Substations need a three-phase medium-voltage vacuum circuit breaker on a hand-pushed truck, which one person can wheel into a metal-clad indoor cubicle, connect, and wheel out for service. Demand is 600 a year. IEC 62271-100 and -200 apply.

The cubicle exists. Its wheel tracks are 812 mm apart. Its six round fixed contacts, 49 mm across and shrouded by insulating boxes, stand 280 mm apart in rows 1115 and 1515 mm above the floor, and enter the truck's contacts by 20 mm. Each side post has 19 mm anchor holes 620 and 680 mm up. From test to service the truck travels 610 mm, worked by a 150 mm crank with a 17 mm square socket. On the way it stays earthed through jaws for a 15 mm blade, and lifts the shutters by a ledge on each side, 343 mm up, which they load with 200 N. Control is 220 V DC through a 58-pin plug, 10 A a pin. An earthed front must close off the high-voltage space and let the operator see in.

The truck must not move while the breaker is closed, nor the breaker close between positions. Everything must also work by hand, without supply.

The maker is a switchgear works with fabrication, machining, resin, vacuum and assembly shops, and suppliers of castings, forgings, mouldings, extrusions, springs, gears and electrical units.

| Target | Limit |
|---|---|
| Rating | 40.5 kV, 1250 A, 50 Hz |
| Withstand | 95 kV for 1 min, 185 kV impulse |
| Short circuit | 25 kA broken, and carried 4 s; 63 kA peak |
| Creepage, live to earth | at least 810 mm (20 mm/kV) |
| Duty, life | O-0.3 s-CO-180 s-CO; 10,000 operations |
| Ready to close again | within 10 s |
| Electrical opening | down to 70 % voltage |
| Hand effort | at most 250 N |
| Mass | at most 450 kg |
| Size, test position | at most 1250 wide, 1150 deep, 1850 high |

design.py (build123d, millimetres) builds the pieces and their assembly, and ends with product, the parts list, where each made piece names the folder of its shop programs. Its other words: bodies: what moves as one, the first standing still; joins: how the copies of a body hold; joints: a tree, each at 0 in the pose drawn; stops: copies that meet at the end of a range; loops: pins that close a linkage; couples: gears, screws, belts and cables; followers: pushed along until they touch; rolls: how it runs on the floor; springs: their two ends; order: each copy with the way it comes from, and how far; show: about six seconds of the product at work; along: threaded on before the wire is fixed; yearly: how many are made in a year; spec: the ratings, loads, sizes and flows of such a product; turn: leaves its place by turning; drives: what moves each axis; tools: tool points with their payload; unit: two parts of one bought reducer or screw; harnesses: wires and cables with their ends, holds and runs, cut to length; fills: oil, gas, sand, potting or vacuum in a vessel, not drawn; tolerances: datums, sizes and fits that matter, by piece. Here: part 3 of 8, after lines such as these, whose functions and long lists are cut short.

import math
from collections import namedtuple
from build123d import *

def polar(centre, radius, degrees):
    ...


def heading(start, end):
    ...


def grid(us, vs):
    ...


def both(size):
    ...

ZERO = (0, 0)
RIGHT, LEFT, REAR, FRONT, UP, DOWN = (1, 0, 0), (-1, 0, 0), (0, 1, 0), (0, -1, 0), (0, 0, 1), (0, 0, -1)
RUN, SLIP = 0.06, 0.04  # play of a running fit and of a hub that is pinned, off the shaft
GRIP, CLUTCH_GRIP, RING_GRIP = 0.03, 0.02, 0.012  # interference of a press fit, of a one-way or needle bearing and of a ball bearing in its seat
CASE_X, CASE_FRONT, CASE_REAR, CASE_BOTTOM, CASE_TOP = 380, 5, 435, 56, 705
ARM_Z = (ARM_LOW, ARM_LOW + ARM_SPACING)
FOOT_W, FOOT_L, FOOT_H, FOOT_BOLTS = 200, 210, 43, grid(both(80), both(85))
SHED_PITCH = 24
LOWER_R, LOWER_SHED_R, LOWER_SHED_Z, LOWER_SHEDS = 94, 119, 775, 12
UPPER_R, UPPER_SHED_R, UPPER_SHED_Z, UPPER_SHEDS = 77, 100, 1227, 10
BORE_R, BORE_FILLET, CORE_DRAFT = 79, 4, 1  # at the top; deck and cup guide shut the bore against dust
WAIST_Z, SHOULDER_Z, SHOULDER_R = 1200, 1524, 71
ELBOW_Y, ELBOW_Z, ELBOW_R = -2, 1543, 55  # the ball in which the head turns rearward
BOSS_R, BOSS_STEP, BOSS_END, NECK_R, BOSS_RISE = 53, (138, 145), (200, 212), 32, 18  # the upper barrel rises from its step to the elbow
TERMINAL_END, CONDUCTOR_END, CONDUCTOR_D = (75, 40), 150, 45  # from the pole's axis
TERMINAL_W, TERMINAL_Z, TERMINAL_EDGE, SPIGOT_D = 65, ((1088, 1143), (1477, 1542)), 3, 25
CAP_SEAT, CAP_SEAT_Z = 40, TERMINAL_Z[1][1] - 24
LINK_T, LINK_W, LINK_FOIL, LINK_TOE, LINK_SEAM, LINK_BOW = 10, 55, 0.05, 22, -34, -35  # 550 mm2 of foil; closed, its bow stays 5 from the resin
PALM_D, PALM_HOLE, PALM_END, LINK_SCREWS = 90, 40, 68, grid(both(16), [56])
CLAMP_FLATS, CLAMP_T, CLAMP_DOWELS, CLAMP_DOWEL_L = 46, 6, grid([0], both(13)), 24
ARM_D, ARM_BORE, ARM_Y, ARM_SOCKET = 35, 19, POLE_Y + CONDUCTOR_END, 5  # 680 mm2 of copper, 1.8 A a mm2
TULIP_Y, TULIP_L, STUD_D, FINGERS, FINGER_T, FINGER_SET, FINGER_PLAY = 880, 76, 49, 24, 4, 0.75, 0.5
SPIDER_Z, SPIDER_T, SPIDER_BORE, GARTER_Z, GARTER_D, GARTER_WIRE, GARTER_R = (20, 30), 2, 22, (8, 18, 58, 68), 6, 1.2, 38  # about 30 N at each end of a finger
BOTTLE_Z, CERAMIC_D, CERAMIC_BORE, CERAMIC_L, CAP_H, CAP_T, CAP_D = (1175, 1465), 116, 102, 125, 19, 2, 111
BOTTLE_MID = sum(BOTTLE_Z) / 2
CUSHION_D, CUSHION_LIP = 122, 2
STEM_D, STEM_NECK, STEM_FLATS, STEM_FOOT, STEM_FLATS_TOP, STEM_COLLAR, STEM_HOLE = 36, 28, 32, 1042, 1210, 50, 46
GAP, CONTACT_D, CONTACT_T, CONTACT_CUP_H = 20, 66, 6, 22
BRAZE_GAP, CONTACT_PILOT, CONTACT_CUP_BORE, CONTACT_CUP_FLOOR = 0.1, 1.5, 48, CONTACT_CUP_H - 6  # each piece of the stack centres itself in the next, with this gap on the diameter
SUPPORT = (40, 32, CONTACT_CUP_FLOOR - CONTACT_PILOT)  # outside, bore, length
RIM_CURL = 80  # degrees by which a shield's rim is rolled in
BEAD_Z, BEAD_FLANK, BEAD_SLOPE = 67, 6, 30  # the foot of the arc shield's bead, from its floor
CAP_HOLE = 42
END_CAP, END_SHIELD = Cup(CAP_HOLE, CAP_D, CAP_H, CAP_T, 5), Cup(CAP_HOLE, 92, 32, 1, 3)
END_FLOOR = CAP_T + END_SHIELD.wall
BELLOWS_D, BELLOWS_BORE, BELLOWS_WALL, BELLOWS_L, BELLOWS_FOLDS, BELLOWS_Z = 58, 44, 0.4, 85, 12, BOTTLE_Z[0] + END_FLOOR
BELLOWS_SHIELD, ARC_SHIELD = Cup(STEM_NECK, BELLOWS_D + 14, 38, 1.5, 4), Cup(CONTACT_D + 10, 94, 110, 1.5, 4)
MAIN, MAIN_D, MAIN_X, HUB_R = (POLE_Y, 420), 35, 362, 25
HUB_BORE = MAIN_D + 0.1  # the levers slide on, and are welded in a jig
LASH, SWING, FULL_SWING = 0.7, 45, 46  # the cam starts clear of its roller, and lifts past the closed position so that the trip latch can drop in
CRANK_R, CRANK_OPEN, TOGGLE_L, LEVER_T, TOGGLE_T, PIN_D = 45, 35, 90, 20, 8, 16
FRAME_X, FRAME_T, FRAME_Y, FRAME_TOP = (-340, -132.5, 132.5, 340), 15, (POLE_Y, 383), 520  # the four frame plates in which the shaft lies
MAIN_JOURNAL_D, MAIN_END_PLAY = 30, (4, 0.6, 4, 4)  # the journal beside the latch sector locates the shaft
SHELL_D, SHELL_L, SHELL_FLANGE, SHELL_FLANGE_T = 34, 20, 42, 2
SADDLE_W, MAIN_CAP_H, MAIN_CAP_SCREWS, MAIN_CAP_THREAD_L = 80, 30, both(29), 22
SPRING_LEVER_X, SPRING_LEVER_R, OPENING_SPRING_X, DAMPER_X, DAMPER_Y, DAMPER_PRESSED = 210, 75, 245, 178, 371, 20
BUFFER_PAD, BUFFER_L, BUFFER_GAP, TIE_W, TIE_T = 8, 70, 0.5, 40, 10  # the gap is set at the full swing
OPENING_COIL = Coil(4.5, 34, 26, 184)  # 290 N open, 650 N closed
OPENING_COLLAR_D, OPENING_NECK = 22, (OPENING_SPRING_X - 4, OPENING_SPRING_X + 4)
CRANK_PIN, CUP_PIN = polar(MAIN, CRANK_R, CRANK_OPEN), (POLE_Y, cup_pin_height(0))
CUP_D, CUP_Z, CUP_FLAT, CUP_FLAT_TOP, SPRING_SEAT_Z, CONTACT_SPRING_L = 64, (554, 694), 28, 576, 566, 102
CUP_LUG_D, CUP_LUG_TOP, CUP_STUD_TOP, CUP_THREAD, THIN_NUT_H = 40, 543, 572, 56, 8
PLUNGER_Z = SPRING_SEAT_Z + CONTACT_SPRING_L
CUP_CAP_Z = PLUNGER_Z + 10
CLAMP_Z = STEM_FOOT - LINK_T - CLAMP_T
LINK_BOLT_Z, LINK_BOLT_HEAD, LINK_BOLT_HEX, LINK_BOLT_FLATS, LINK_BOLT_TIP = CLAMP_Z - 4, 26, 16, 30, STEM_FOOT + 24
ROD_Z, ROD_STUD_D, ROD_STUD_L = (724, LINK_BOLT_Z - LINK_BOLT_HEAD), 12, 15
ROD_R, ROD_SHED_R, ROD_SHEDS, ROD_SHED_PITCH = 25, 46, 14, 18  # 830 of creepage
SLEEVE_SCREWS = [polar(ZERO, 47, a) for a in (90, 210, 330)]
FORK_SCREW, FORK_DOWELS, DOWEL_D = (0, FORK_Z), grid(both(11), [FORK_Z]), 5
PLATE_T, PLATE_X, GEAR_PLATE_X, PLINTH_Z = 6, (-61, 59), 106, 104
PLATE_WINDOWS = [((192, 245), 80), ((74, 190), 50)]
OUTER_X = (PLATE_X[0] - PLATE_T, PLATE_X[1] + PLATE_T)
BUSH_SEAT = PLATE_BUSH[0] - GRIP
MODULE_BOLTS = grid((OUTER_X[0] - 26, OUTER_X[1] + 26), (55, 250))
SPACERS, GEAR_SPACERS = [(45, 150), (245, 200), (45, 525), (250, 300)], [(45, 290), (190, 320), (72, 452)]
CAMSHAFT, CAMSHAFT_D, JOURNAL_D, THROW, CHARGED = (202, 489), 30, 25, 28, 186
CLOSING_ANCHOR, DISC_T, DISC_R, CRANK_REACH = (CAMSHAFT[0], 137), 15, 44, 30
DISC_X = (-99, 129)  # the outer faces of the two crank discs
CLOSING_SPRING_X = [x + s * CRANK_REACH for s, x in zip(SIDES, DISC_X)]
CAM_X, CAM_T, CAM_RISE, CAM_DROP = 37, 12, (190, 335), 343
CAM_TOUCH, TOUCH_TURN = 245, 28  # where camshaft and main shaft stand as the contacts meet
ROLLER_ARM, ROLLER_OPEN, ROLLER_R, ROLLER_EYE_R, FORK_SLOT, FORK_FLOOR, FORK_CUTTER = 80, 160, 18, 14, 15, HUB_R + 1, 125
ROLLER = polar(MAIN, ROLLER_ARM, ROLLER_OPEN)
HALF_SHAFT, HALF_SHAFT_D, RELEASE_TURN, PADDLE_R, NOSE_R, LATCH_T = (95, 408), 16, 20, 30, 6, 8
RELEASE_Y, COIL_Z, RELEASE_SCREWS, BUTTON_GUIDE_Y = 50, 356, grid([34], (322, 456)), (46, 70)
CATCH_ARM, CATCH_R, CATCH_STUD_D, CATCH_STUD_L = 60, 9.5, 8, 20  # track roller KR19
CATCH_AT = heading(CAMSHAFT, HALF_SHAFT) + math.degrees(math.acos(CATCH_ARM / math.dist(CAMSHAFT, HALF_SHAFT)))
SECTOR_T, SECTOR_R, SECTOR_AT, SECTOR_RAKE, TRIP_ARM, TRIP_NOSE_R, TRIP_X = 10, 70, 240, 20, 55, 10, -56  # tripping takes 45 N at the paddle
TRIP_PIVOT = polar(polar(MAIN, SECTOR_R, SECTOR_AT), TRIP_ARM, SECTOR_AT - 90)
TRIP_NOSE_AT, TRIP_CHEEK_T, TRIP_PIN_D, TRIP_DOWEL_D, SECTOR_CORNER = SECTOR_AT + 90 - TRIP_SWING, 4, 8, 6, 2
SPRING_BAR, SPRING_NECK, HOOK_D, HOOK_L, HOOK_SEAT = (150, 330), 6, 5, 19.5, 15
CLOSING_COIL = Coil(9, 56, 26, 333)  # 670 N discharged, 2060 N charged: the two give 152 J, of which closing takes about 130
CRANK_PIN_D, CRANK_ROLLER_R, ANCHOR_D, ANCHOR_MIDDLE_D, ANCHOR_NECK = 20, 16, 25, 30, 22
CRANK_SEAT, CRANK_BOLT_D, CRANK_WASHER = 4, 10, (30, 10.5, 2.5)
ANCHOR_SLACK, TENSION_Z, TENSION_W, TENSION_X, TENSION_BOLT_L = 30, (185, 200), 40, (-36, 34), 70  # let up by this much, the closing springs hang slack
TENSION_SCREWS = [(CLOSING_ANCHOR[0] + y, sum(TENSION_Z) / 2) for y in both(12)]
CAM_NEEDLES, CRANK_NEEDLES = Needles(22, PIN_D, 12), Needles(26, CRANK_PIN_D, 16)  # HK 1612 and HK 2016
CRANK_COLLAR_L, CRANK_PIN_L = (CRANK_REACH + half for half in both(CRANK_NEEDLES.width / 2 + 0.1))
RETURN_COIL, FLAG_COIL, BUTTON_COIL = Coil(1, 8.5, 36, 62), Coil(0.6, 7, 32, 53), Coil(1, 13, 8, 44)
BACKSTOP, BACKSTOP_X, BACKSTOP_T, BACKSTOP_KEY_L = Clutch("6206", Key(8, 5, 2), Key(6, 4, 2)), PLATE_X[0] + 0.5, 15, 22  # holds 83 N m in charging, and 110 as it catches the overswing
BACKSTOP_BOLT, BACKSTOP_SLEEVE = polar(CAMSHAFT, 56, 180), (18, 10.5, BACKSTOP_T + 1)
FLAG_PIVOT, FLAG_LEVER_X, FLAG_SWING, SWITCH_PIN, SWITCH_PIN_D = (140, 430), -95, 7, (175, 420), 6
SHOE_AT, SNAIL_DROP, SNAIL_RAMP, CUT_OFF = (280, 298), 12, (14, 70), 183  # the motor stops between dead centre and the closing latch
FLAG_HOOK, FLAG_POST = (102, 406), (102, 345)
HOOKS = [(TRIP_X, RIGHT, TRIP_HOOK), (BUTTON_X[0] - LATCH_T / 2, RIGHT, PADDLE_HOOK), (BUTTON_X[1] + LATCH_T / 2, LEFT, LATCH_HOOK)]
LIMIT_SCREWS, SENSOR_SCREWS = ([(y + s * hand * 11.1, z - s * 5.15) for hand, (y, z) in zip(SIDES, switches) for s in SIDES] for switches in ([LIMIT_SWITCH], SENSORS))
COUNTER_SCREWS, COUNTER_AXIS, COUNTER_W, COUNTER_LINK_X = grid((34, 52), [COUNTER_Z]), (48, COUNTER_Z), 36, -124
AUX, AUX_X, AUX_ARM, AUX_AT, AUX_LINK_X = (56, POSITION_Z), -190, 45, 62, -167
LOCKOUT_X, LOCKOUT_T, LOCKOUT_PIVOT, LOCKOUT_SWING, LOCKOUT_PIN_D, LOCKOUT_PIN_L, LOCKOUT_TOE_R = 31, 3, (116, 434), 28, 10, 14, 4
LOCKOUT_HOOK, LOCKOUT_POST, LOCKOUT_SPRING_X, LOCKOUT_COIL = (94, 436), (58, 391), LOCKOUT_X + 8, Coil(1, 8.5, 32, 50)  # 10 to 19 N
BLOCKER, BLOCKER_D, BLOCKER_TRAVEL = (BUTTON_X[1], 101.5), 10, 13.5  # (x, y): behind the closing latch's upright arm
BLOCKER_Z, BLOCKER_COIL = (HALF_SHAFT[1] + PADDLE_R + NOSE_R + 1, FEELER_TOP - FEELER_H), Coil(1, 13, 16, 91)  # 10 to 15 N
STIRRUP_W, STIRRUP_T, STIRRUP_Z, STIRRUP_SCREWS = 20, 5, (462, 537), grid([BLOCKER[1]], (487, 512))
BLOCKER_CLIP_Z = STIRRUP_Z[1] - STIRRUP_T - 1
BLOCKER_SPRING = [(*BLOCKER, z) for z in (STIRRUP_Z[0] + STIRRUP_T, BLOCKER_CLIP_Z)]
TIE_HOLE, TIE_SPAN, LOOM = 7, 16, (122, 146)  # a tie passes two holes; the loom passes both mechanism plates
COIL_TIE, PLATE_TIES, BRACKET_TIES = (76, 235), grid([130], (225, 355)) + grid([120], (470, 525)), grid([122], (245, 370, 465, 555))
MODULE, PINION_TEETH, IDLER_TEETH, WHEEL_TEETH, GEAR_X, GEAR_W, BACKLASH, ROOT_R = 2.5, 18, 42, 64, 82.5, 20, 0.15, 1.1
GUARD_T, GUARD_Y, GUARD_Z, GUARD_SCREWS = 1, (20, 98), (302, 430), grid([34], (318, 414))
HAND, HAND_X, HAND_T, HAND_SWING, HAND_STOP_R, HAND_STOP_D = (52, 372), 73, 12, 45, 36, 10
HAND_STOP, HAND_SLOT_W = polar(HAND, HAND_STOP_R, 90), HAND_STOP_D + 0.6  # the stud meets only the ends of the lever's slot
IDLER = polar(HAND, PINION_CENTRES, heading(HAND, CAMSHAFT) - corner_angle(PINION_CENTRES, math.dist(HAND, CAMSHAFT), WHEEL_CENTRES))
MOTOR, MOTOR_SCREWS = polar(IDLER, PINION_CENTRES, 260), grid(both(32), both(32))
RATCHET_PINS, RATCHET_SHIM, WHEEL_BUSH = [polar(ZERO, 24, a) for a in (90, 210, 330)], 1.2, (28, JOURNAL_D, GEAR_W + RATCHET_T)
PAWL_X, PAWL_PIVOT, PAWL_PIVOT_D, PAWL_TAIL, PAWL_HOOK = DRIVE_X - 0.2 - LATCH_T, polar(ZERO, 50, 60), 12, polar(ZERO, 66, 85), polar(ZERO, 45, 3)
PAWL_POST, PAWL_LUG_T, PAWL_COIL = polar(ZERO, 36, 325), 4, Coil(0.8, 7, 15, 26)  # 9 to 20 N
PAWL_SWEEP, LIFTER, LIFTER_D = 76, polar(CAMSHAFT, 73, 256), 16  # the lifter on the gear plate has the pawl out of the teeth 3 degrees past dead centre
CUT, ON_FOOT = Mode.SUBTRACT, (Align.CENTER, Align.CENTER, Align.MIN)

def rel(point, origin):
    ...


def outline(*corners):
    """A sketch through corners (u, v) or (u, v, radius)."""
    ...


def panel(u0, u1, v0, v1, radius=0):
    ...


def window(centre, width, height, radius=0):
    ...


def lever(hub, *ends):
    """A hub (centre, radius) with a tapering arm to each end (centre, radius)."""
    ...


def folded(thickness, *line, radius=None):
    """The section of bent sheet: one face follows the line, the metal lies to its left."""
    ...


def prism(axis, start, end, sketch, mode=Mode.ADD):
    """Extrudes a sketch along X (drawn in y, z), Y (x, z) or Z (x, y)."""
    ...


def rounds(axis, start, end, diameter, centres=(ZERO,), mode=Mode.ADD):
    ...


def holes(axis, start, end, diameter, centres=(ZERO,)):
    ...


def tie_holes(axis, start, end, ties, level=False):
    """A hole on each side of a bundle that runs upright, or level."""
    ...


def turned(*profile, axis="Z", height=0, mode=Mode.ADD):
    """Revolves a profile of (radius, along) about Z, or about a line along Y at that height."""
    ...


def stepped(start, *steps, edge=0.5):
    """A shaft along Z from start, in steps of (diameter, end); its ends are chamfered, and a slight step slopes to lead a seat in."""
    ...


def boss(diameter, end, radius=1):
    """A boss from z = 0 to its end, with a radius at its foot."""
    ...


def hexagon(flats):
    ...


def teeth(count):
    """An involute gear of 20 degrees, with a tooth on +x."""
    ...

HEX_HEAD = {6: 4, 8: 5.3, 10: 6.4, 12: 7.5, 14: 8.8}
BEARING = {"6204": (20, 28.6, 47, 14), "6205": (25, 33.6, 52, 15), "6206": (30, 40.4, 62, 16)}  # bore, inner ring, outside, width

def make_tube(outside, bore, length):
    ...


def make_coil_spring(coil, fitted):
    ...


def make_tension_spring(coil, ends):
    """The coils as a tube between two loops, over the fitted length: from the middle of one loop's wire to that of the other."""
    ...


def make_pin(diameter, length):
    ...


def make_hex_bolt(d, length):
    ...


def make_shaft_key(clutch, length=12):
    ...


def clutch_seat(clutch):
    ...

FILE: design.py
def make_blocking_pin():
    """The feeler drives it down behind the closing latch, so that neither button nor coil can close."""
    (tip, top), d = BLOCKER_Z, BLOCKER_D - 0.2
    with BuildPart() as pin:
        stepped(tip, (d, BLOCKER_CLIP_Z), (8, BLOCKER_CLIP_Z + 1.1), (d, STIRRUP_Z[1] + BLOCKER_TRAVEL), (12, top), edge=1)
    return pin.part


def make_blocking_pin_guide():
    (low, high), end, wall = STIRRUP_Z, BLOCKER[0] - STIRRUP_W / 2, PLATE_X[1]
    with BuildPart() as guide:
        prism("Y", BLOCKER[1] - STIRRUP_W / 2, BLOCKER[1] + STIRRUP_W / 2, folded(STIRRUP_T, (end, low), (wall, low), (wall, high), (end, high)))
        holes("Z", low, high, BLOCKER_D, [BLOCKER])
        holes("X", wall - STIRRUP_T, wall, 5, STIRRUP_SCREWS)
    return guide.part


def make_blocking_pin_spring():
    return make_coil_spring(BLOCKER_COIL, math.dist(*BLOCKER_SPRING))


# ---------------------------------------------------------------- vacuum interrupter

def make_ceramic():
    with BuildPart() as ceramic:
        add(make_tube(CERAMIC_D, CERAMIC_BORE, CERAMIC_L))
        chamfer(ceramic.edges().filter_by(GeomType.CIRCLE), 0.5)
    return ceramic.part


def make_cup(cup, rolled=False, bead=()):
    rim = (cup.outside / 2, cup.height)
    lip = [polar(rim, cup.radius + cup.wall, 90 + RIM_CURL)] * rolled
    with BuildPart() as shell:
        revolve(Plane.XZ * folded(cup.wall, (cup.hole / 2, 0), (cup.outside / 2, 0), *bead, rim, *lip, radius=cup.radius), Axis.Z)
    return shell.part


def make_end_cap():
    return make_cup(END_CAP)


def make_end_shield():
    return make_cup(END_SHIELD, rolled=True)


def make_arc_shield():
    """It hangs in the centre ring by its bead."""
    foot = (ARC_SHIELD.outside / 2, BEAD_Z)
    crest = polar(foot, BEAD_FLANK, BEAD_SLOPE - 90)
    return make_cup(ARC_SHIELD, rolled=True, bead=(polar(crest, BEAD_FLANK, -BEAD_SLOPE - 90), crest, foot))


def make_centre_ring():
    return make_tube(CERAMIC_D, ARC_SHIELD.outside, 2)


def make_bellows_shield():
    return make_cup(BELLOWS_SHIELD, rolled=True)


def make_bellows():  # 15
    """Its lower cuff centres it and the end shield in the cap; its upper one lies round the stem."""
    wall, outer, inner = BELLOWS_WALL, BELLOWS_D / 2, BELLOWS_BORE / 2 + BELLOWS_WALL
    step, low, high = BELLOWS_L / (2 * BELLOWS_FOLDS - 1), (CAP_HOLE - BRAZE_GAP) / 2, (STEM_D + BRAZE_GAP) / 2
    line = [(r, k * step) for k in range(2 * BELLOWS_FOLDS) for r in ((outer, inner) if k % 2 else (inner, outer))]
    with BuildPart() as bellows:
        revolve(Plane.XZ * folded(wall, (low, 0), *line[1:-1], (high + wall, BELLOWS_L), radius=1.2), Axis.Z)
        revolve(Plane.XZ * panel(low - wall, low, -END_FLOOR, wall), Axis.Z)
        revolve(Plane.XZ * panel(high, high + wall, BELLOWS_L - END_FLOOR, BELLOWS_L), Axis.Z)
    return bellows.part


def make_contact():
    with BuildPart() as contact:
        turned((0, 0), (CONTACT_D / 2, 0, 2), (CONTACT_D / 2, CONTACT_T), (0, CONTACT_T))
        rounds("Z", CONTACT_T, CONTACT_T + CONTACT_PILOT, CONTACT_CUP_BORE - BRAZE_GAP)
    return contact.part


CUP_SLOTS, SLOT_SLANT, SLOT_SAW, SLOT_W, SLOT_CENTRE = 6, 22, 63, 2, (48, 0, 5)


def plain_contact_cup():
    r, bore, high, floor, seat = CONTACT_D / 2, CONTACT_CUP_BORE / 2, CONTACT_CUP_H, CONTACT_CUP_FLOOR, (SUPPORT[0] + BRAZE_GAP) / 2
    with BuildPart() as cup:
        turned((bore, 0), (r, 0), (r, high, 3), (10, high), (10, floor), (seat, floor), (seat, floor - 1), (bore, floor - 1))
    return cup.part


def make_contact_cup():
    """Six slanted slots lead the current round the wall, for an axial field."""
    with BuildPart() as cup:
        add(plain_contact_cup())
        with Locations(*[Rot(0, 0, 360 * k / CUP_SLOTS) * Pos(SLOT_CENTRE) * Rot(SLOT_SLANT, 0, 0) for k in range(CUP_SLOTS)]):
            Cylinder(SLOT_SAW / 2, SLOT_W, mode=CUT)
    return cup.part


def make_contact_support():
    """Takes the contact force past the cup's soft, slotted wall; being stainless, it takes little of the current."""
    with BuildPart() as support:
        add(make_tube(*SUPPORT))
        holes("X", *both(SUPPORT[0]), 4, [(0, SUPPORT[2] / 2)])  # vents its inside
    return support.part


def make_fixed_stem():
    shoulder, top = BOTTLE_MID + GAP / 2 + CONTACT_T + CONTACT_CUP_H, TERMINAL_Z[1][0]
    with BuildPart() as stem:
        stepped(shoulder - 6, (19.95, shoulder), (STEM_D, BOTTLE_Z[1] - END_FLOOR), (CAP_HOLE - BRAZE_GAP, BOTTLE_Z[1]), (STEM_COLLAR, top))
        holes("Z", top - 40, top, 16)
    return stem.part


def make_moving_stem():
    shoulder = BOTTLE_MID - GAP / 2 - CONTACT_T - CONTACT_CUP_H
    with BuildPart() as stem:
        stepped(STEM_FOOT, (STEM_D, BELLOWS_Z + BELLOWS_L), (STEM_NECK, shoulder), (19.95, shoulder + 6))
        for x in both(STEM_FLATS / 2 + 5):
            prism("Z", STEM_FOOT, STEM_FLATS_TOP, window((x, 0), 10, STEM_D), CUT)  # the flats keep the bellows from twisting
        holes("Z", STEM_FOOT, STEM_FOOT + 30, 16)
        holes("Z", STEM_FOOT, STEM_FOOT + 10, DOWEL_D + 0.1, CLAMP_DOWELS)
    return stem.part


def make_stem_guide():
    """Its bore narrows upward with the draft, to 0.1 a side on the stem's flats."""
    seat = (CAP_HOLE - BRAZE_GAP) / 2 - BELLOWS_WALL - 0.1
    with BuildSketch() as bore:
        Circle(STEM_D / 2 + 0.55)
        Rectangle(STEM_FLATS + 0.8, 2 * STEM_D, mode=Mode.INTERSECT)
        fillet(bore.vertices(), 5.2)
    with BuildPart() as guide:
        turned((0, -3), (22.5, -3), (22.5, 0), (seat, 0), (seat, END_FLOOR), (seat - 0.4, 27), (0, 27))
        extrude(Pos(0, 0, -3) * bore.sketch, 30, taper=0.55, mode=CUT)
    return guide.part


def make_cushion():
    (low, high), cap, ceramic, skin, lip = BOTTLE_Z, CAP_D / 2, CERAMIC_D / 2, CUSHION_D / 2, CUSHION_LIP
    corner = END_CAP.radius + CAP_T
    mouth = cap - corner - 3
    with BuildPart() as cushion:
        turned((mouth, low), (mouth, low - lip), (skin, low - lip, 10), (skin, high + lip, 10), (mouth, high + lip), (mouth, high),
               (cap, high, corner), (cap, high - CAP_H), (ceramic, high - CAP_H), (ceramic, low + CAP_H), (cap, low + CAP_H), (cap, low, corner))
    return cushion.part


# ---------------------------------------------------------------- pole

def terminal_block(low, high, end):
    half = TERMINAL_W / 2
    with BuildPart() as block:
        prism("Z", low, high, outline((-half, -half, 30), (half, -half, 30), (half, end, 8), (-half, end, 8)))
        fillet(block.edges().filter_by(Plane.XY), TERMINAL_EDGE)
    return block.part


def make_lower_terminal():
    (low, high), end = TERMINAL_Z[0], TERMINAL_END[0]
    with BuildPart() as terminal:
        add(terminal_block(low, high, end))
        holes("Z", low, high, STEM_HOLE)
        holes("Z", low, low + 25, 8, LINK_SCREWS)
        holes("Y", end - 10, end, SPIGOT_D, [(0, ARM_Z[0])])
    return terminal.part


def make_upper_terminal():
    (low, high), end = TERMINAL_Z[1], TERMINAL_END[1]
    with BuildPart() as terminal:
        add(terminal_block(low, high, end))
        holes("Z", low, high, 17)
        holes("Z", CAP_SEAT_Z, high, CAP_SEAT)
        holes("Y", end - 10, end, SPIGOT_D, [(0, ARM_Z[1])])
    return terminal.part


def make_terminal_cap():  # keeps the resin out of the screw's seat
    return make_pin(CAP_SEAT + 2 * GRIP, 3.5)


def make_conductor(start):
    with BuildPart() as conductor:
        stepped(start - 9, (SPIGOT_D - 0.1, start), (CONDUCTOR_D, CONDUCTOR_END + ARM_SOCKET))
        holes("Z", CONDUCTOR_END, CONDUCTOR_END + ARM_SOCKET, ARM_D + 0.2)  # centres the arm
        holes("Z", CONDUCTOR_END - 36, CONDUCTOR_END, 16)
    return conductor.part


def make_lower_conductor():
    return make_conductor(TERMINAL_END[0])


def make_upper_conductor():
    return make_conductor(TERMINAL_END[1])


def make_foot_insert():
    with BuildPart() as insert:
        stepped(0, (22, 10), (18, 16), (22, 32))
        holes("Z", 0, 24, 12)
    return insert.part


def sheds(core, tip, first, count, pitch=SHED_PITCH, root=5, edge=2.5):
    return [p for z in range(first, first + count * pitch, pitch) for p in ((core, z - root), (tip, z - edge, edge), (tip, z + edge, edge), (core, z + root))]


def pole_head():
    """A short neck on the column's shoulder, a ball, and a barrel that runs rearward from it."""
    run, fall = BOSS_STEP[1] - ELBOW_Y, ELBOW_Z - ARM_Z[1] - BOSS_RISE
    dip = math.degrees(math.atan2(fall, run))
    with BuildSketch() as half:
        Circle(ELBOW_R)
        split(bisect_by=Plane.XZ)
    with BuildPart() as barrel:
        turned((0, 0), (ELBOW_R, 0), (ELBOW_R, run, 12), (0, run), axis="Y")
    with BuildPart() as head:
        rounds("Z", SHOULDER_Z - ELBOW_Z - 10, 0, 2 * ELBOW_R)
        revolve(half.sketch, Axis((0, 0, 0), LEFT), 90 + dip)
        add(barrel.part, rotation=(-dip, 0, 0))
    return Pos(0, ELBOW_Y, ELBOW_Z) * head.part


def make_pole_body():
    foot_top, insert = CASE_TOP + FOOT_H, make_foot_insert()
    roof, slope = TERMINAL_Z[0][0], math.tan(math.radians(CORE_DRAFT))
    with BuildPart() as pole:
        prism("Z", CASE_TOP, foot_top, window(ZERO, FOOT_W, FOOT_L, 14))
        fillet(pole.edges().group_by(Axis.Z)[-1], 4)
        rounds("X", *both(FOOT_W / 2 + 1), 12, [(-20, CASE_TOP + 16)])  # the stubs of the gates
        turned((0, foot_top), (LOWER_R, foot_top), *sheds(LOWER_R, LOWER_SHED_R, LOWER_SHED_Z, LOWER_SHEDS), (LOWER_R, WAIST_Z, 8), (UPPER_R, WAIST_Z),
               *sheds(UPPER_R, UPPER_SHED_R, UPPER_SHED_Z, UPPER_SHEDS), (SHOULDER_R, SHOULDER_Z, 13), (0, SHOULDER_Z))
        turned((0, 0), (BOSS_R + 2, 0), (BOSS_R, BOSS_STEP[0], 10), (0, BOSS_STEP[0]), axis="Y", height=ARM_Z[0])
        add(pole_head())
        for z, end in zip(ARM_Z, BOSS_END):
            turned((0, LOWER_R), (NECK_R + 2, LOWER_R), (NECK_R, end, 4), (0, end), axis="Y", height=z)
        turned((0, CASE_TOP), (BORE_R + slope * (roof - CASE_TOP), CASE_TOP), (BORE_R, roof, BORE_FILLET), (STEM_HOLE / 2, roof), (STEM_HOLE / 2, BOTTLE_Z[0]), (CAP_D / 2, BOTTLE_Z[0]),
               (CERAMIC_D / 2 + 1, BOTTLE_Z[0] + 10), (CERAMIC_D / 2 + 1, BOTTLE_Z[1] - 10), (CAP_D / 2, BOTTLE_Z[1]), (STEM_COLLAR / 2, BOTTLE_Z[1]),
               (STEM_COLLAR / 2, TERMINAL_Z[1][0]), (0, TERMINAL_Z[1][0]), mode=CUT)
        add(make_cushion(), mode=CUT)
        for z, heights, start, end in zip(ARM_Z, TERMINAL_Z, TERMINAL_END, BOSS_END):
            add(terminal_block(*heights, start), mode=CUT)
            holes("Y", start, CONDUCTOR_END, CONDUCTOR_D, [(0, z)])
            holes("Y", CONDUCTOR_END, end, 49.5, [(0, z)])  # backs the arm's sleeve in a short circuit
        with Locations(*[(u, v, CASE_TOP) for u, v in FOOT_BOLTS]):
            add(insert, mode=CUT)
        holes("Z", CASE_TOP, CASE_TOP + 25, 13, FOOT_BOLTS)
    return pole.part


def make_flexible_link():
    """A bow of two hundred copper foils, drawn as one pack; they slide on each other as the stem rises."""
    low, high = STEM_FOOT - LINK_T / 2, TERMINAL_Z[0][0] - LINK_T / 2
    with BuildPart() as link:
        with BuildLine(Plane.YZ) as path:
            Line((LINK_TOE, low), (LINK_BOW, low))
            JernArc((LINK_BOW, low), (-1, 0), (high - low) / 2, -180)
            Line((LINK_BOW, high), (LINK_SEAM, high))
        with BuildSketch(Plane((0, LINK_TOE, low), x_dir=RIGHT, z_dir=FRONT)):
            Rectangle(LINK_W, LINK_T)
        sweep(path=path.wire())
        holes("Z", STEM_FOOT - LINK_T, STEM_FOOT, 17)
        holes("Z", STEM_FOOT - LINK_T, STEM_FOOT, DOWEL_D + 0.5, CLAMP_DOWELS)
    return link.part


def make_link_palm():
    """The link's solid end: it leads the current round the stem to the lower terminal."""
    half = LINK_W / 2
    with BuildPart() as palm:
        prism("Z", -LINK_T, 0, outline((-half - 5, LINK_SEAM), (half + 5, LINK_SEAM), (PALM_D / 2, -half + 5, 20), (PALM_D / 2, half, 40), (half + 2, PALM_END, 14),
                                       (-half - 2, PALM_END, 14), (-PALM_D / 2, half, 40), (-PALM_D / 2, -half + 5, 20)))
        holes("Z", -LINK_T, 0, PALM_HOLE)
        holes("Z", -LINK_T, 0, 9, LINK_SCREWS)
    return palm.part


def make_link_clamp():
    """Its two dowels reach through the link into the stem, so that a tube spanner on its hexagon holds the stem from the mouth of the bore."""
    with BuildPart() as clamp:
        prism("Z", 0, CLAMP_T, hexagon(CLAMP_FLATS))
        fillet(clamp.edges().filter_by(Axis.Z), 5)
        holes("Z", 0, CLAMP_T, 16.5)
        holes("Z", 0, CLAMP_T, DOWEL_D - GRIP, CLAMP_DOWELS)
    return clamp.part


def plain_link_bolt():
    low = ROD_Z[1]
    with BuildPart() as bolt:
        stepped(low, (35, LINK_BOLT_Z), (16, LINK_BOLT_TIP), edge=1)
        holes("Z", low, low + ROD_STUD_L + 3, ROD_STUD_D)
    return bolt.part


def make_link_bolt():
    """Clamps the link to the stem. A socket inside the clamp's tube spanner draws it to 100 N m, none of which reaches guide or bellows;
    the pull rod is then run into its head by hand."""
    with BuildPart() as bolt:
        add(plain_link_bolt())
        prism("Z", ROD_Z[1], ROD_Z[1] + LINK_BOLT_HEX, window(ZERO, 40, 40) - hexagon(LINK_BOLT_FLATS), CUT)
    return bolt.part


def make_rod_stud():  # knurled where it lies in the resin
    top = ROD_Z[1]
    with BuildPart() as stud:
        stepped(top - 80, (30, top - 56), (22, top - 44), (30, top), (ROD_STUD_D, top + ROD_STUD_L), edge=1.5)
    return stud.part


def make_rod_socket():
    low = ROD_Z[0]
    with BuildPart() as socket:
        stepped(low, (30, low + 20), (24, low + 30), (30, low + 40), edge=1.5)
        holes("Z", low, low + 30, 16)
    return socket.part


def make_pull_rod():
    low, high = ROD_Z[0] + 4, CLAMP_Z - 2
    stud, socket = make_rod_stud(), make_rod_socket()
    with BuildPart() as rod:
        turned((0, low), (ROD_R, low, 2), *sheds(ROD_R, ROD_SHED_R, low + 22, ROD_SHEDS, ROD_SHED_PITCH, root=4, edge=2),
               (ROD_R + 3, ROD_Z[1] - 3), (ROD_R + 3, high, 2), (0, high))
        add([stud, socket], mode=CUT)
        holes("Z", low, ROD_Z[0] + 31, 17)
        holes("Z", ROD_Z[1] - 1.5, high, 45)  # a collar shrouds the link bolt's head
    return rod.part

def make_spring_plunger():
    with BuildPart() as plunger:
        stepped(PLUNGER_Z - 30, (25, PLUNGER_Z), (50.8, CUP_CAP_Z), (20 - RUN, CUP_Z[1] + 14), (16, ROD_Z[0] + 24))
    return plunger.part


def make_spring_cup():
    low, high = CUP_Z
    with BuildPart() as cup:
        stepped(low, (CUP_D - 0.4, high), edge=1)
        holes("Z", low, SPRING_SEAT_Z, 16)
        holes("Z", SPRING_SEAT_Z, high, 51)
        holes("Z", CUP_CAP_Z, high, CUP_THREAD)
        for y in both(CUP_FLAT + 5):
            prism("Z", low, CUP_FLAT_TOP, window((0, y), CUP_D, 10), CUT)  # for a spanner, and the interlock fork
        holes("Y", -CUP_FLAT, -CUP_FLAT + 14, 8, [FORK_SCREW])
        holes("Y", -CUP_FLAT, -CUP_FLAT + 12, DOWEL_D, FORK_DOWELS)
    return cup.part


def make_cup_eye():
    """Screws into the spring cup from below, so that a pole's gap and wipe are set from within the case, by 3 each way."""
    pin = CUP_PIN[1]
    with BuildPart() as eye:
        stepped(pin - PIN_D, (CUP_LUG_D, CUP_LUG_TOP), (16, CUP_STUD_TOP), edge=1)
        for x in both(LEVER_T):
            prism("Z", pin - PIN_D, CUP_LUG_TOP, window((x, 0), LEVER_T, CUP_LUG_D), CUT)
        holes("X", *both(LEVER_T), PIN_D, [(0, pin)])
    return eye.part


def make_cup_cap():
    with BuildPart() as cap:
        stepped(CUP_CAP_Z, (CUP_THREAD - 3, CUP_CAP_Z + 3), (CUP_THREAD, CUP_Z[1]), edge=1)
        holes("Z", CUP_CAP_Z, CUP_Z[1], 20)
        holes("Z", CUP_Z[1] - 6, CUP_Z[1], 5, grid(both(19), [0]))  # for a pin spanner
    return cap.part


def make_cup_guide():
    with BuildPart() as guide:
        stepped(-85, (CUP_D + 12, 0), (110, 8), edge=1)
        holes("Z", -85, 8, CUP_D)
        holes("Z", 0, 8, 6.6, SLEEVE_SCREWS)
    return guide.part


# ---------------------------------------------------------------- arms and tulips

ARM_L = TULIP_Y - 6 - ARM_Y
TIE_ROD_L = 510


def make_tie_rod():
    with BuildPart() as rod:
        stepped(-TIE_ROD_L, (16, 0), edge=1)
    return rod.part


def make_contact_arm():
    with BuildPart() as arm:
        stepped(0, (ARM_D, ARM_L))
        holes("Z", 0, ARM_L, ARM_BORE)
    return arm.part


def make_arm_sleeve():
    ribs = [p for z in range(70, 161, 18) for p in ((24.5, z - 5), (27, z - 2), (27, z + 2), (24.5, z + 5))]
    end = ARM_L - ARM_SOCKET - 1
    with BuildPart() as sleeve:
        turned((ARM_D / 2, ARM_SOCKET + 1), (24.5, ARM_SOCKET + 1), *ribs, (23.5, 170), (23.5, end), (ARM_D / 2, end))
    return sleeve.part


def make_arm_nose():
    seat = ARM_Y + ARM_L - TULIP_Y
    with BuildPart() as nose:
        stepped(seat - ARM_SOCKET, (STUD_D, SPIDER_Z[0]), edge=1.5)
        holes("Z", seat - ARM_SOCKET, seat, ARM_D + 0.2)
        holes("Z", seat, SPIDER_Z[0], 16.5)
    return nose.part


def make_tulip_spider():
    with BuildPart() as spider:
        with BuildSketch() as star:
            Circle(36)
            with PolarLocations(34, FINGERS):
                Rectangle(12, FINGER_T + FINGER_PLAY, mode=CUT)
            fillet(star.vertices(), 1)
            Circle(SPIDER_BORE / 2, mode=CUT)
        extrude(amount=SPIDER_T)
    return spider.part


def make_tulip_spacer():  # a spider is pressed on each end
    length, spigot = SPIDER_Z[1] - SPIDER_Z[0] - SPIDER_T, SPIDER_T - 0.2
    with BuildPart() as spacer:
        stepped(-spigot, (SPIDER_BORE + 2 * GRIP, 0), (30, length), (SPIDER_BORE + 2 * GRIP, length + spigot))
        holes("Z", -spigot, length + spigot, 17)
    return spacer.part


def make_tulip_finger():
    """Bears on the arm's nose and on the fixed contact of 49; its tooth lies between the spiders."""
    r, back, crest = STUD_D / 2, STUD_D / 2 + 4.5, GARTER_R - 0.2
    near, far = SPIDER_Z[0] + SPIDER_T + 0.1, SPIDER_Z[1] - 0.1
    with BuildPart() as finger:
        prism("Y", *both(FINGER_T / 2), outline((back, 0, 2), (r, 7, 6), (r, 15, 4), (back, 20, 2), (back, near, 1), (r, near, 2), (r, far, 2), (back, far, 1), (back, 50, 6),
                                                (r - FINGER_SET, 57, 6), (r - FINGER_SET, 66, 6), (back + 1, TULIP_L, 2), (crest, TULIP_L, 3), (crest, 0, 3)))
        holes("Y", *both(FINGER_T), GARTER_D, grid([GARTER_R], GARTER_Z))
    return finger.part


def make_garter_spring():
    with BuildPart() as garter:
        with BuildSketch(Plane.XZ):
            with Locations((GARTER_R + 0.05, 0)):
                Circle(GARTER_D / 2)
                Circle(GARTER_D / 2 - GARTER_WIRE, mode=CUT)
        revolve(axis=Axis.Z, revolution_arc=359)
    return garter.part


# ---------------------------------------------------------------- main shaft

ROLLER_X, AUX_CRANK_X, SECTOR_HUB_L = CAM_X + CAM_T / 2, AUX_LINK_X - 8, 26


def pinned_bore(diameter, pin, height=0):
    """A bore along Z, and the hole of its cross pin along X."""
    holes("Z", *both(60), diameter)
    holes("X", *both(HUB_R + 2), pin, [(0, height)])


def make_main_shaft():
    necks = [step for x, play in zip(FRAME_X, MAIN_END_PLAY) for step in zip((MAIN_D, MAIN_JOURNAL_D - RUN), (x + half for half in both((SHELL_L + play) / 2)))]
    with BuildPart() as shaft:
        stepped(-MAIN_X, *necks, (MAIN_D, MAIN_X), edge=1.5)
    return shaft.part


def make_bearing_shell():
    """A pair lies round each journal, and the cap crushes it into the seat."""
    bore, back, rim, end = MAIN_JOURNAL_D / 2, SHELL_D / 2, SHELL_FLANGE / 2, SHELL_L / 2
    half = [(bore, end - 1), (bore + 1, end), (rim, end), (rim, end - SHELL_FLANGE_T), (back, end - SHELL_FLANGE_T)]
    with BuildPart() as shell:
        revolve(Plane.XZ * outline(*half, *[(r, -z) for r, z in reversed(half)]), Axis.Z, 180)
    return shell.part


def make_bearing_cap():
    with BuildPart() as cap:
        prism("Z", *both(FRAME_T / 2), panel(*both(SADDLE_W / 2), 0, MAIN_CAP_H))
        holes("Z", *both(FRAME_T), SHELL_D)
        holes("Y", 0, MAIN_CAP_H, 9, grid(MAIN_CAP_SCREWS, [0]))
    return cap.part


def main_bore():
    holes("Z", *both(40), HUB_BORE)


def make_shaft_lever(radius, angle, thickness, eye):
    end = polar(ZERO, radius, angle)
    with BuildPart() as arm:
        prism("Z", *both(thickness / 2), lever((ZERO, HUB_R), (end, eye)))
        holes("Z", *both(thickness), eye, [end])
        main_bore()
    return arm.part


def make_pole_crank():
    return make_shaft_lever(CRANK_R, CRANK_OPEN, LEVER_T, PIN_D)


def make_spring_lever():
    return make_shaft_lever(SPRING_LEVER_R, -SWING / 2, LEVER_T, PIN_D)


def make_switch_crank():
    return make_shaft_lever(AUX_ARM, AUX_AT, 15, 8)


def fork_cutters():
    """Where the side cutter that slots the roller lever stops, on both sides of its arm."""
    return [polar(ZERO, FORK_FLOOR + FORK_CUTTER / 2, ROLLER_OPEN + a) for a in both(20)]


def make_roller_lever():
    end = rel(ROLLER, MAIN)
    with BuildSketch() as slot:
        add(outline(*[polar(ZERO, 2 * ROLLER_ARM, ROLLER_OPEN + a) for a in (-90, 0, 90)]))
        add(outline(ZERO, *[polar(ZERO, ROLLER_ARM / 2, heading(ZERO, p)) for p in fork_cutters()]), mode=CUT)
        with Locations(*fork_cutters()):
            Circle(FORK_CUTTER / 2)
        Circle(FORK_FLOOR, mode=CUT)
    with BuildPart() as fork:
        prism("Z", *both(14), lever((ZERO, HUB_R), (end, ROLLER_EYE_R)))
        prism("Z", *both(FORK_SLOT / 2), slot.sketch, CUT)
        holes("Z", *both(14), PIN_D - GRIP, [end])
        main_bore()
    return fork.part


def make_cam_roller():
    with BuildPart() as roller:
        add(make_tube(2 * ROLLER_R, CAM_NEEDLES.outside - CLUTCH_GRIP, FORK_SLOT - 0.4))
        chamfer(roller.edges().filter_by(GeomType.CIRCLE), 0.5)
    return roller.part


def make_latch_sector():
    normal = SECTOR_AT - SWING + 90 + SECTOR_RAKE
    touch = polar(polar(ZERO, SECTOR_R, SECTOR_AT - SWING), TRIP_NOSE_R, normal)
    with BuildPart() as sector:
        with BuildSketch() as plate:
            Circle(SECTOR_R)
            add(outline(polar(touch, 30, normal - 90), polar(touch, 55, normal + 90), ZERO, polar(ZERO, 110, SECTOR_AT + 22)), mode=Mode.INTERSECT)
            Circle(HUB_R + 1)
            fillet(plate.vertices().filter_by(lambda v: math.hypot(v.X, v.Y) < HUB_R + 2 and abs(v.Y) > 0.1), 8)
            fillet(plate.vertices().sort_by_distance(touch)[0], SECTOR_CORNER)
        extrude(amount=SECTOR_T)
        turned((0, SECTOR_T), (HUB_R + 0.9, SECTOR_T), (HUB_R, SECTOR_T + 0.9), (HUB_R, SECTOR_HUB_L), (0, SECTOR_HUB_L))
        main_bore()
    return sector.part


def make_link(length, eye, thickness):
    with BuildPart() as link:
        prism("Z", *both(thickness / 2), lever((ZERO, eye - 1), ((length, 0), eye - 1)))
        holes("Z", *both(thickness), eye, [ZERO, (length, 0)])
    return link.part


def make_toggle_link():
    return make_link(TOGGLE_L, PIN_D, TOGGLE_T)


TOGGLE_CLIP_X = LEVER_T / 2 + TOGGLE_T + 0.4


def make_toggle_pin():
    d, x = PIN_D - RUN, TOGGLE_CLIP_X
    with BuildPart() as pin:
        stepped(-x - 4, (d, -x - 1.35), (12, -x), (d, x), (12, x + 1.35), (d, x + 4))
    return pin.part


def opening_neck():
    """The steps between which the loop of an opening spring lies."""
    return (OPENING_COLLAR_D, OPENING_NECK[0]), (PIN_D, OPENING_NECK[1]), (OPENING_COLLAR_D, OPENING_NECK[1] + 4)


def make_opening_pin():
    """Strikes the damper or stop with one end; the spring hooks behind the collar at the other."""
    with BuildPart() as pin:
        stepped(DAMPER_X - 12, (PIN_D - 0.1, SPRING_LEVER_X - LEVER_T / 2), (PIN_D + GRIP, SPRING_LEVER_X + LEVER_T / 2), *opening_neck())
    return pin.part


def make_closing_buffer():
    """Its pad takes the main shaft's overrun at the end of closing."""
    seat = HEX_HEAD[12]
    with BuildPart() as buffer:
        add(make_hex_bolt(12, BUFFER_L))
        turned((0, seat), (8.5, seat), (8.5, seat + BUFFER_PAD, 2), (0, seat + BUFFER_PAD))
    return buffer.part


def make_opening_spring():
    return make_tension_spring(OPENING_COIL, OPENING_SPRINGS[0])


# ---------------------------------------------------------------- spring mechanism

def mechanism_plate(faces, foot):
    prism("Y", 24, 268, foot)
    prism("X", *faces, outline((24, 125), (268, 125), (268, 330), (250, 360), (250, 540, 20), (24, 540, 8)))
    holes("X", *faces, 44, [CAMSHAFT])
    prism("X", *faces, window(polar(CLOSING_ANCHOR, ANCHOR_SLACK / 2, 90), ANCHOR_D + 0.2, ANCHOR_D + 0.2 + ANCHOR_SLACK, ANCHOR_D / 2 - 1), CUT)
    holes("X", *faces, BUSH_SEAT, [HALF_SHAFT])
    holes("X", *faces, 8.4, SPACERS + TENSION_SCREWS)
    holes("X", *faces, 6.6, RELEASE_SCREWS)
    holes("X", *faces, SPRING_NECK, [SPRING_BAR])
    holes("X", *faces, 28, [LOOM])
    for centre, size in PLATE_WINDOWS:
        holes("X", *faces, size, [centre])
    holes("Z", PLINTH_Z, PLINTH_Z + PLATE_T, 11, MODULE_BOLTS)


def make_left_mechanism_plate():
    faces = (OUTER_X[0], PLATE_X[0])
    with BuildPart() as plate:
        mechanism_plate(faces, folded(PLATE_T, (faces[0] - 44, PLINTH_Z), (faces[1], PLINTH_Z), (faces[1], 125), radius=8))
        holes("X", *faces, 12.1, [TRIP_PIVOT])
        holes("X", *faces, 10.5, [BACKSTOP_BOLT])
        holes("X", *faces, 8, [FLAG_PIVOT])
        holes("X", *faces, 4.5, COUNTER_SCREWS)
        holes("X", *faces, 3, LIMIT_SCREWS)
        holes("X", *faces, HOOK_D, [FLAG_POST])
        tie_holes("X", *faces, [COIL_TIE, *PLATE_TIES])
    return plate.part


def make_right_mechanism_plate():
    faces = (PLATE_X[1], OUTER_X[1])
    with BuildPart() as plate:
        mechanism_plate(faces, folded(PLATE_T, (faces[0], 125), (faces[0], PLINTH_Z), (faces[1] + 44, PLINTH_Z), radius=8))
        holes("X", *faces, BUSH_SEAT, [HAND])
        holes("X", *faces, 14, [IDLER])
        holes("X", *faces, 8.4, GEAR_SPACERS)
        holes("X", *faces, HAND_STOP_D, [HAND_STOP])
        holes("X", *faces, 5.5, STIRRUP_SCREWS)
        holes("X", *faces, 8, [LOCKOUT_PIVOT])
        holes("X", *faces, HOOK_D, [LOCKOUT_POST])
    return plate.part


def make_gear_guard():
    """Lies between the hand lever and the gears, against a finger in the lever's slot."""
    (front, rear), side = GUARD_Y, GEAR_X - 1
    with BuildPart() as guard:
        prism("Z", *GUARD_Z, folded(GUARD_T, (MOTOR_X, front + 21), (MOTOR_X, front + GUARD_T), (side, front + GUARD_T), (side, rear)))
        prism("X", side - GUARD_T, side, panel(HAND[0] - 15, 2 * rear, HAND[1] - 15, 2 * GUARD_Z[1], 15), CUT)
        holes("X", MOTOR_X, MOTOR_X + GUARD_T, 5.5, GUARD_SCREWS)
    return guard.part


def make_gear_plate():
    with BuildPart() as plate:
        prism("Z", 0, PLATE_T, panel(26, 206, 262, 468, 10))
        holes("Z", 0, PLATE_T, 2 * PAWL_SWEEP, [CAMSHAFT])
        rounds("Z", 0, PLATE_T, LIFTER_D, [LIFTER])
        holes("Z", 0, PLATE_T, BUSH_SEAT, [HAND])
        holes("Z", 0, PLATE_T, HAND_STOP_D, [HAND_STOP])
        holes("Z", 0, PLATE_T, 14, [IDLER])
        holes("Z", 0, PLATE_T, 54, [MOTOR])
        holes("Z", 0, PLATE_T, 8.4, GEAR_SPACERS)
        holes("Z", 0, PLATE_T, 5, GUARD_SCREWS)
        holes("Z", 0, PLATE_T, 6, [(MOTOR[0] + u, MOTOR[1] + v) for u, v in MOTOR_SCREWS])
    return plate.part


def make_bearing_housing():
    return make_tube(65, BEARING["6205"][2] - RING_GRIP, BEARING["6205"][3])


def make_spacer(length):
    with BuildPart() as spacer:
        stepped(0, (18, length))
        holes("Z", 0, 15, 8)
        holes("Z", length - 15, length, 8)
    return spacer.part


def make_plate_spacer():
    return make_spacer(PLATE_X[1] - PLATE_X[0])


def make_gear_spacer():
    return make_spacer(GEAR_PLATE_X - OUTER_X[1])


def make_closing_anchor():
    (left, right), d = CLOSING_SPRING_X, ANCHOR_D - RUN
    with BuildPart() as anchor:
        stepped(left - 12, (d, left - 6), (ANCHOR_NECK, left + 6), (d, PLATE_X[0]), (ANCHOR_MIDDLE_D, PLATE_X[1]), (d, right - 6), (ANCHOR_NECK, right + 6), (d, right + 12))
    return anchor.part


def make_tension_bar():
    """Its two bolts push the closing anchor down its slots, once the springs are hooked on."""
    with BuildPart() as bar:
        prism("X", *PLATE_X, panel(CLOSING_ANCHOR[0] - TENSION_W / 2, CLOSING_ANCHOR[0] + TENSION_W / 2, *TENSION_Z))
        holes("Z", *TENSION_Z, 12, grid(TENSION_X, CLOSING_ANCHOR[:1]))
        for x in PLATE_X:
            holes("X", x - 14, x + 14, 8, TENSION_SCREWS)
    return bar.part


def make_spring_bar():
    """Each of the three return springs hooks into a neck."""
    necks = [step for x in sorted(x + way[0] * HOOK_SEAT for x, way, _ in HOOKS) for step in ((8, x - 1.5), (SPRING_NECK, x + 1.5))]
    with BuildPart() as bar:
        stepped(OUTER_X[0], (SPRING_NECK - RUN, PLATE_X[0]), *necks, (8, PLATE_X[1]), (SPRING_NECK - RUN, OUTER_X[1]))
    return bar.part


def make_headed_pin(length):
    with BuildPart() as pin:
        stepped(0, (HOOK_D + GRIP, length), (8, length + 1.5))
    return pin.part


def make_hook_pin():
    return make_headed_pin(HOOK_L)


def make_flag_post():
    return make_headed_pin(PLATE_X[0] - FLAG_LEVER_X - HOOK_SEAT + FLAG_COIL.outside / 2 + 0.5)


CATCH_X, CATCH_T, CAM_PIN_X, WHEEL_SEAT_X = 9, 12, CAM_X - 9, OUTER_X[1] + BEARING["6205"][3]
CAMSHAFT_PIN_X = (CATCH_X, CAM_PIN_X, DISC_X[0] + DISC_T / 2, DISC_X[1] - DISC_T / 2)


def make_camshaft():
    seat, key = JOURNAL_D + GRIP / 2, make_shaft_key(BACKSTOP, BACKSTOP_KEY_L)
    with BuildPart() as shaft:
        stepped(DISC_X[0], (seat, OUTER_X[0]), (CAMSHAFT_D - SLIP, OUTER_X[1]), (seat, WHEEL_SEAT_X), (JOURNAL_D - 1, WHEEL_SEAT_X + 1.3), (JOURNAL_D - RUN, DISC_X[1]))
        holes("X", *both(CAMSHAFT_D), 8, grid([0], CAMSHAFT_PIN_X))
        with Locations((0, 0, BACKSTOP_X)):
            add(key, mode=CUT)
    return shaft.part


def make_backstop_arm():
    """Ties the backstop to the frame. The camshaft then stays at the top of its overswing, and between strokes of the hand lever, without loading the gears."""
    eye = rel(BACKSTOP_BOLT, CAMSHAFT)
    with BuildPart() as arm:
        prism("Z", 0, BACKSTOP_T, lever((ZERO, 40), (eye, 16)))
        clutch_seat(BACKSTOP)
        holes("Z", 0, BACKSTOP_T, BACKSTOP_SLEEVE[0] + 0.5, [eye])
    return arm.part


def main_turn(cam_turn):
    """How far the cam has turned the main shaft: quickly across the gap, then so gently that the closing springs outweigh the contact springs all the way."""
    start, end = CAM_RISE
    if cam_turn >= CAM_TOUCH:
        share = min((cam_turn - CAM_TOUCH) / (end - CAM_TOUCH), 1)
        return TOUCH_TURN + (FULL_SWING - TOUCH_TURN) * (4 * share - share**4) / 3
    share = max((cam_turn - start) / (CAM_TOUCH - start), 0) ** 0.85
    slope = 4 / 3 * (FULL_SWING - TOUCH_TURN) * (CAM_TOUCH - start) / (end - CAM_TOUCH) / 0.85
    return (TOUCH_TURN + LASH) * (3 - 2 * share) * share**2 - slope * (1 - share) * share**2 - LASH


def cam_point(cam_turn):
    def roller_centre(turn):
        centre = polar(MAIN, ROLLER_ARM, ROLLER_OPEN + main_turn(turn))
        return polar(ZERO, math.dist(CAMSHAFT, centre), heading(CAMSHAFT, centre) + turn)

    return polar(roller_centre(cam_turn), ROLLER_R, heading(roller_centre(cam_turn - 0.01), roller_centre(cam_turn + 0.01)) + 90)


def make_closing_cam():
    start, end = CAM_RISE
    flank = [cam_point(start + (end - start) * (k / 48) ** 1.5) for k in range(49)]
    nose, base = cam_point(CAM_DROP), math.hypot(*flank[0])
    heel = polar(ZERO, base, heading(ZERO, nose) + 8)
    with BuildPart() as cam:
        with BuildSketch() as lobe:
            with BuildLine():
                Spline(*flank)
                ThreePointArc(flank[-1], cam_point((end + CAM_DROP) / 2), nose)
                Line(nose, heel)
                ThreePointArc(heel, (base, 0), flank[0])
            make_face()
            fillet(lobe.vertices().sort_by_distance(heel)[0], 8)
            mirror(about=Plane.XZ, mode=Mode.REPLACE)
        extrude(amount=CAM_T, dir=DOWN)
        boss(2 * HUB_R, 17)
        pinned_bore(CAMSHAFT_D, 8, CAM_X - CAM_PIN_X)
    return cam.part


def make_catch_arm():
    end = polar(ZERO, CATCH_ARM, CATCH_AT + CHARGED)
    with BuildPart() as arm:
        prism("Z", *both(CATCH_T / 2), lever((ZERO, HUB_R), (end, 10)))
        holes("Z", *both(CATCH_T / 2), CATCH_STUD_D, [end])
        pinned_bore(CAMSHAFT_D, 8)
    return arm.part


def make_catch_roller():
    with BuildPart() as roller:
        stepped(-CATCH_STUD_L, (CATCH_STUD_D, 0), (15, 0.6), (2 * CATCH_R, 11.6), (15, 12.2))
    return roller.part


def make_crank_disc():
    """Its rim is a snail: the charge flag's shoe drops off the left one's step when the springs are charged."""
    step, floor = SHOE_AT[0] + CUT_OFF, DISC_R - SNAIL_DROP
    with BuildPart() as disc:
        with BuildSketch() as snail:
            with BuildLine():
                rim = ThreePointArc(*[polar(ZERO, DISC_R, step + a) for a in (0, 180, SNAIL_RAMP[1])])
                ramp = TangentArc(rim @ 1, polar(ZERO, floor, step + SNAIL_RAMP[0]), tangent=rim % 1)
                Polyline(ramp @ 1, polar(ZERO, floor, step), rim @ 0)
            make_face()
            fillet(snail.vertices().sort_by_distance(ZERO)[:2], 2)
        extrude(amount=DISC_T, dir=UP)
        holes("Z", 0, DISC_T, JOURNAL_D + 0.03)
        holes("Z", 0, CRANK_SEAT, CRANK_PIN_D - GRIP, [(0, -THROW)])
        holes("Z", 0, DISC_T, CRANK_BOLT_D, [(0, -THROW)])
        holes("X", *both(2 * DISC_R), 8, [(0, DISC_T / 2)])
    return disc.part


def make_drive_crank():
    """The right crank; it carries the pawl by which the charging wheel turns the camshaft."""
    pin = (0, -THROW)
    with BuildPart() as crank:
        prism("Z", 0, DISC_T, lever((ZERO, 28), (pin, 17), (PAWL_PIVOT, 14)))
        prism("Z", 0, PAWL_LUG_T, lever((ZERO, 12), (PAWL_POST, 7)))
        holes("Z", 0, DISC_T, JOURNAL_D)
        holes("Z", DISC_T - CRANK_SEAT, DISC_T, CRANK_PIN_D - GRIP, [pin])
        holes("Z", 0, DISC_T, CRANK_BOLT_D, [pin])
        holes("Z", 0, DISC_T, PAWL_PIVOT_D, [PAWL_PIVOT])
        holes("X", *both(DISC_R), 8, [(0, DISC_T / 2)])
        holes("Z", 0, PAWL_LUG_T, HOOK_D, [PAWL_POST])
    return crank.part


def make_crank_pin():
    """A bolt through it draws its collar tight on the crank, so that the seat takes no bending."""
    with BuildPart() as pin:
        stepped(0.5 - CRANK_SEAT, (CRANK_PIN_D, 0), (30, CRANK_COLLAR_L), (CRANK_PIN_D, CRANK_PIN_L))
        holes("Z", -CRANK_SEAT, CRANK_PIN_L, CRANK_BOLT_D + 0.5)
    return pin.part


def make_crank_roller():
    """A closing spring's loop lies in its groove."""
    half, groove, rim = CRANK_NEEDLES.width / 2, CLOSING_COIL.wire / 2 + 0.5, CLOSING_COIL.outside - 2 * CLOSING_COIL.wire - 2
    with BuildPart() as roller:
        stepped(-half, (rim, -groove), (2 * CRANK_ROLLER_R, groove), (rim, half))
        holes("Z", *both(half), CRANK_NEEDLES.outside - CLUTCH_GRIP)
    return roller.part


def make_closing_spring():
    return make_tension_spring(CLOSING_COIL, CLOSING_SPRINGS[0])


def make_charging_wheel():
    with BuildPart() as wheel:
        prism("Z", 0, GEAR_W, teeth(WHEEL_TEETH))
        holes("Z", 0, GEAR_W, WHEEL_BUSH[0] - GRIP)
        holes("Z", 0, GEAR_W, 8, RATCHET_PINS)
        holes("Z", 0, GEAR_W, 25, [polar(ZERO, 52, 60 * k) for k in range(6)])
    return wheel.part
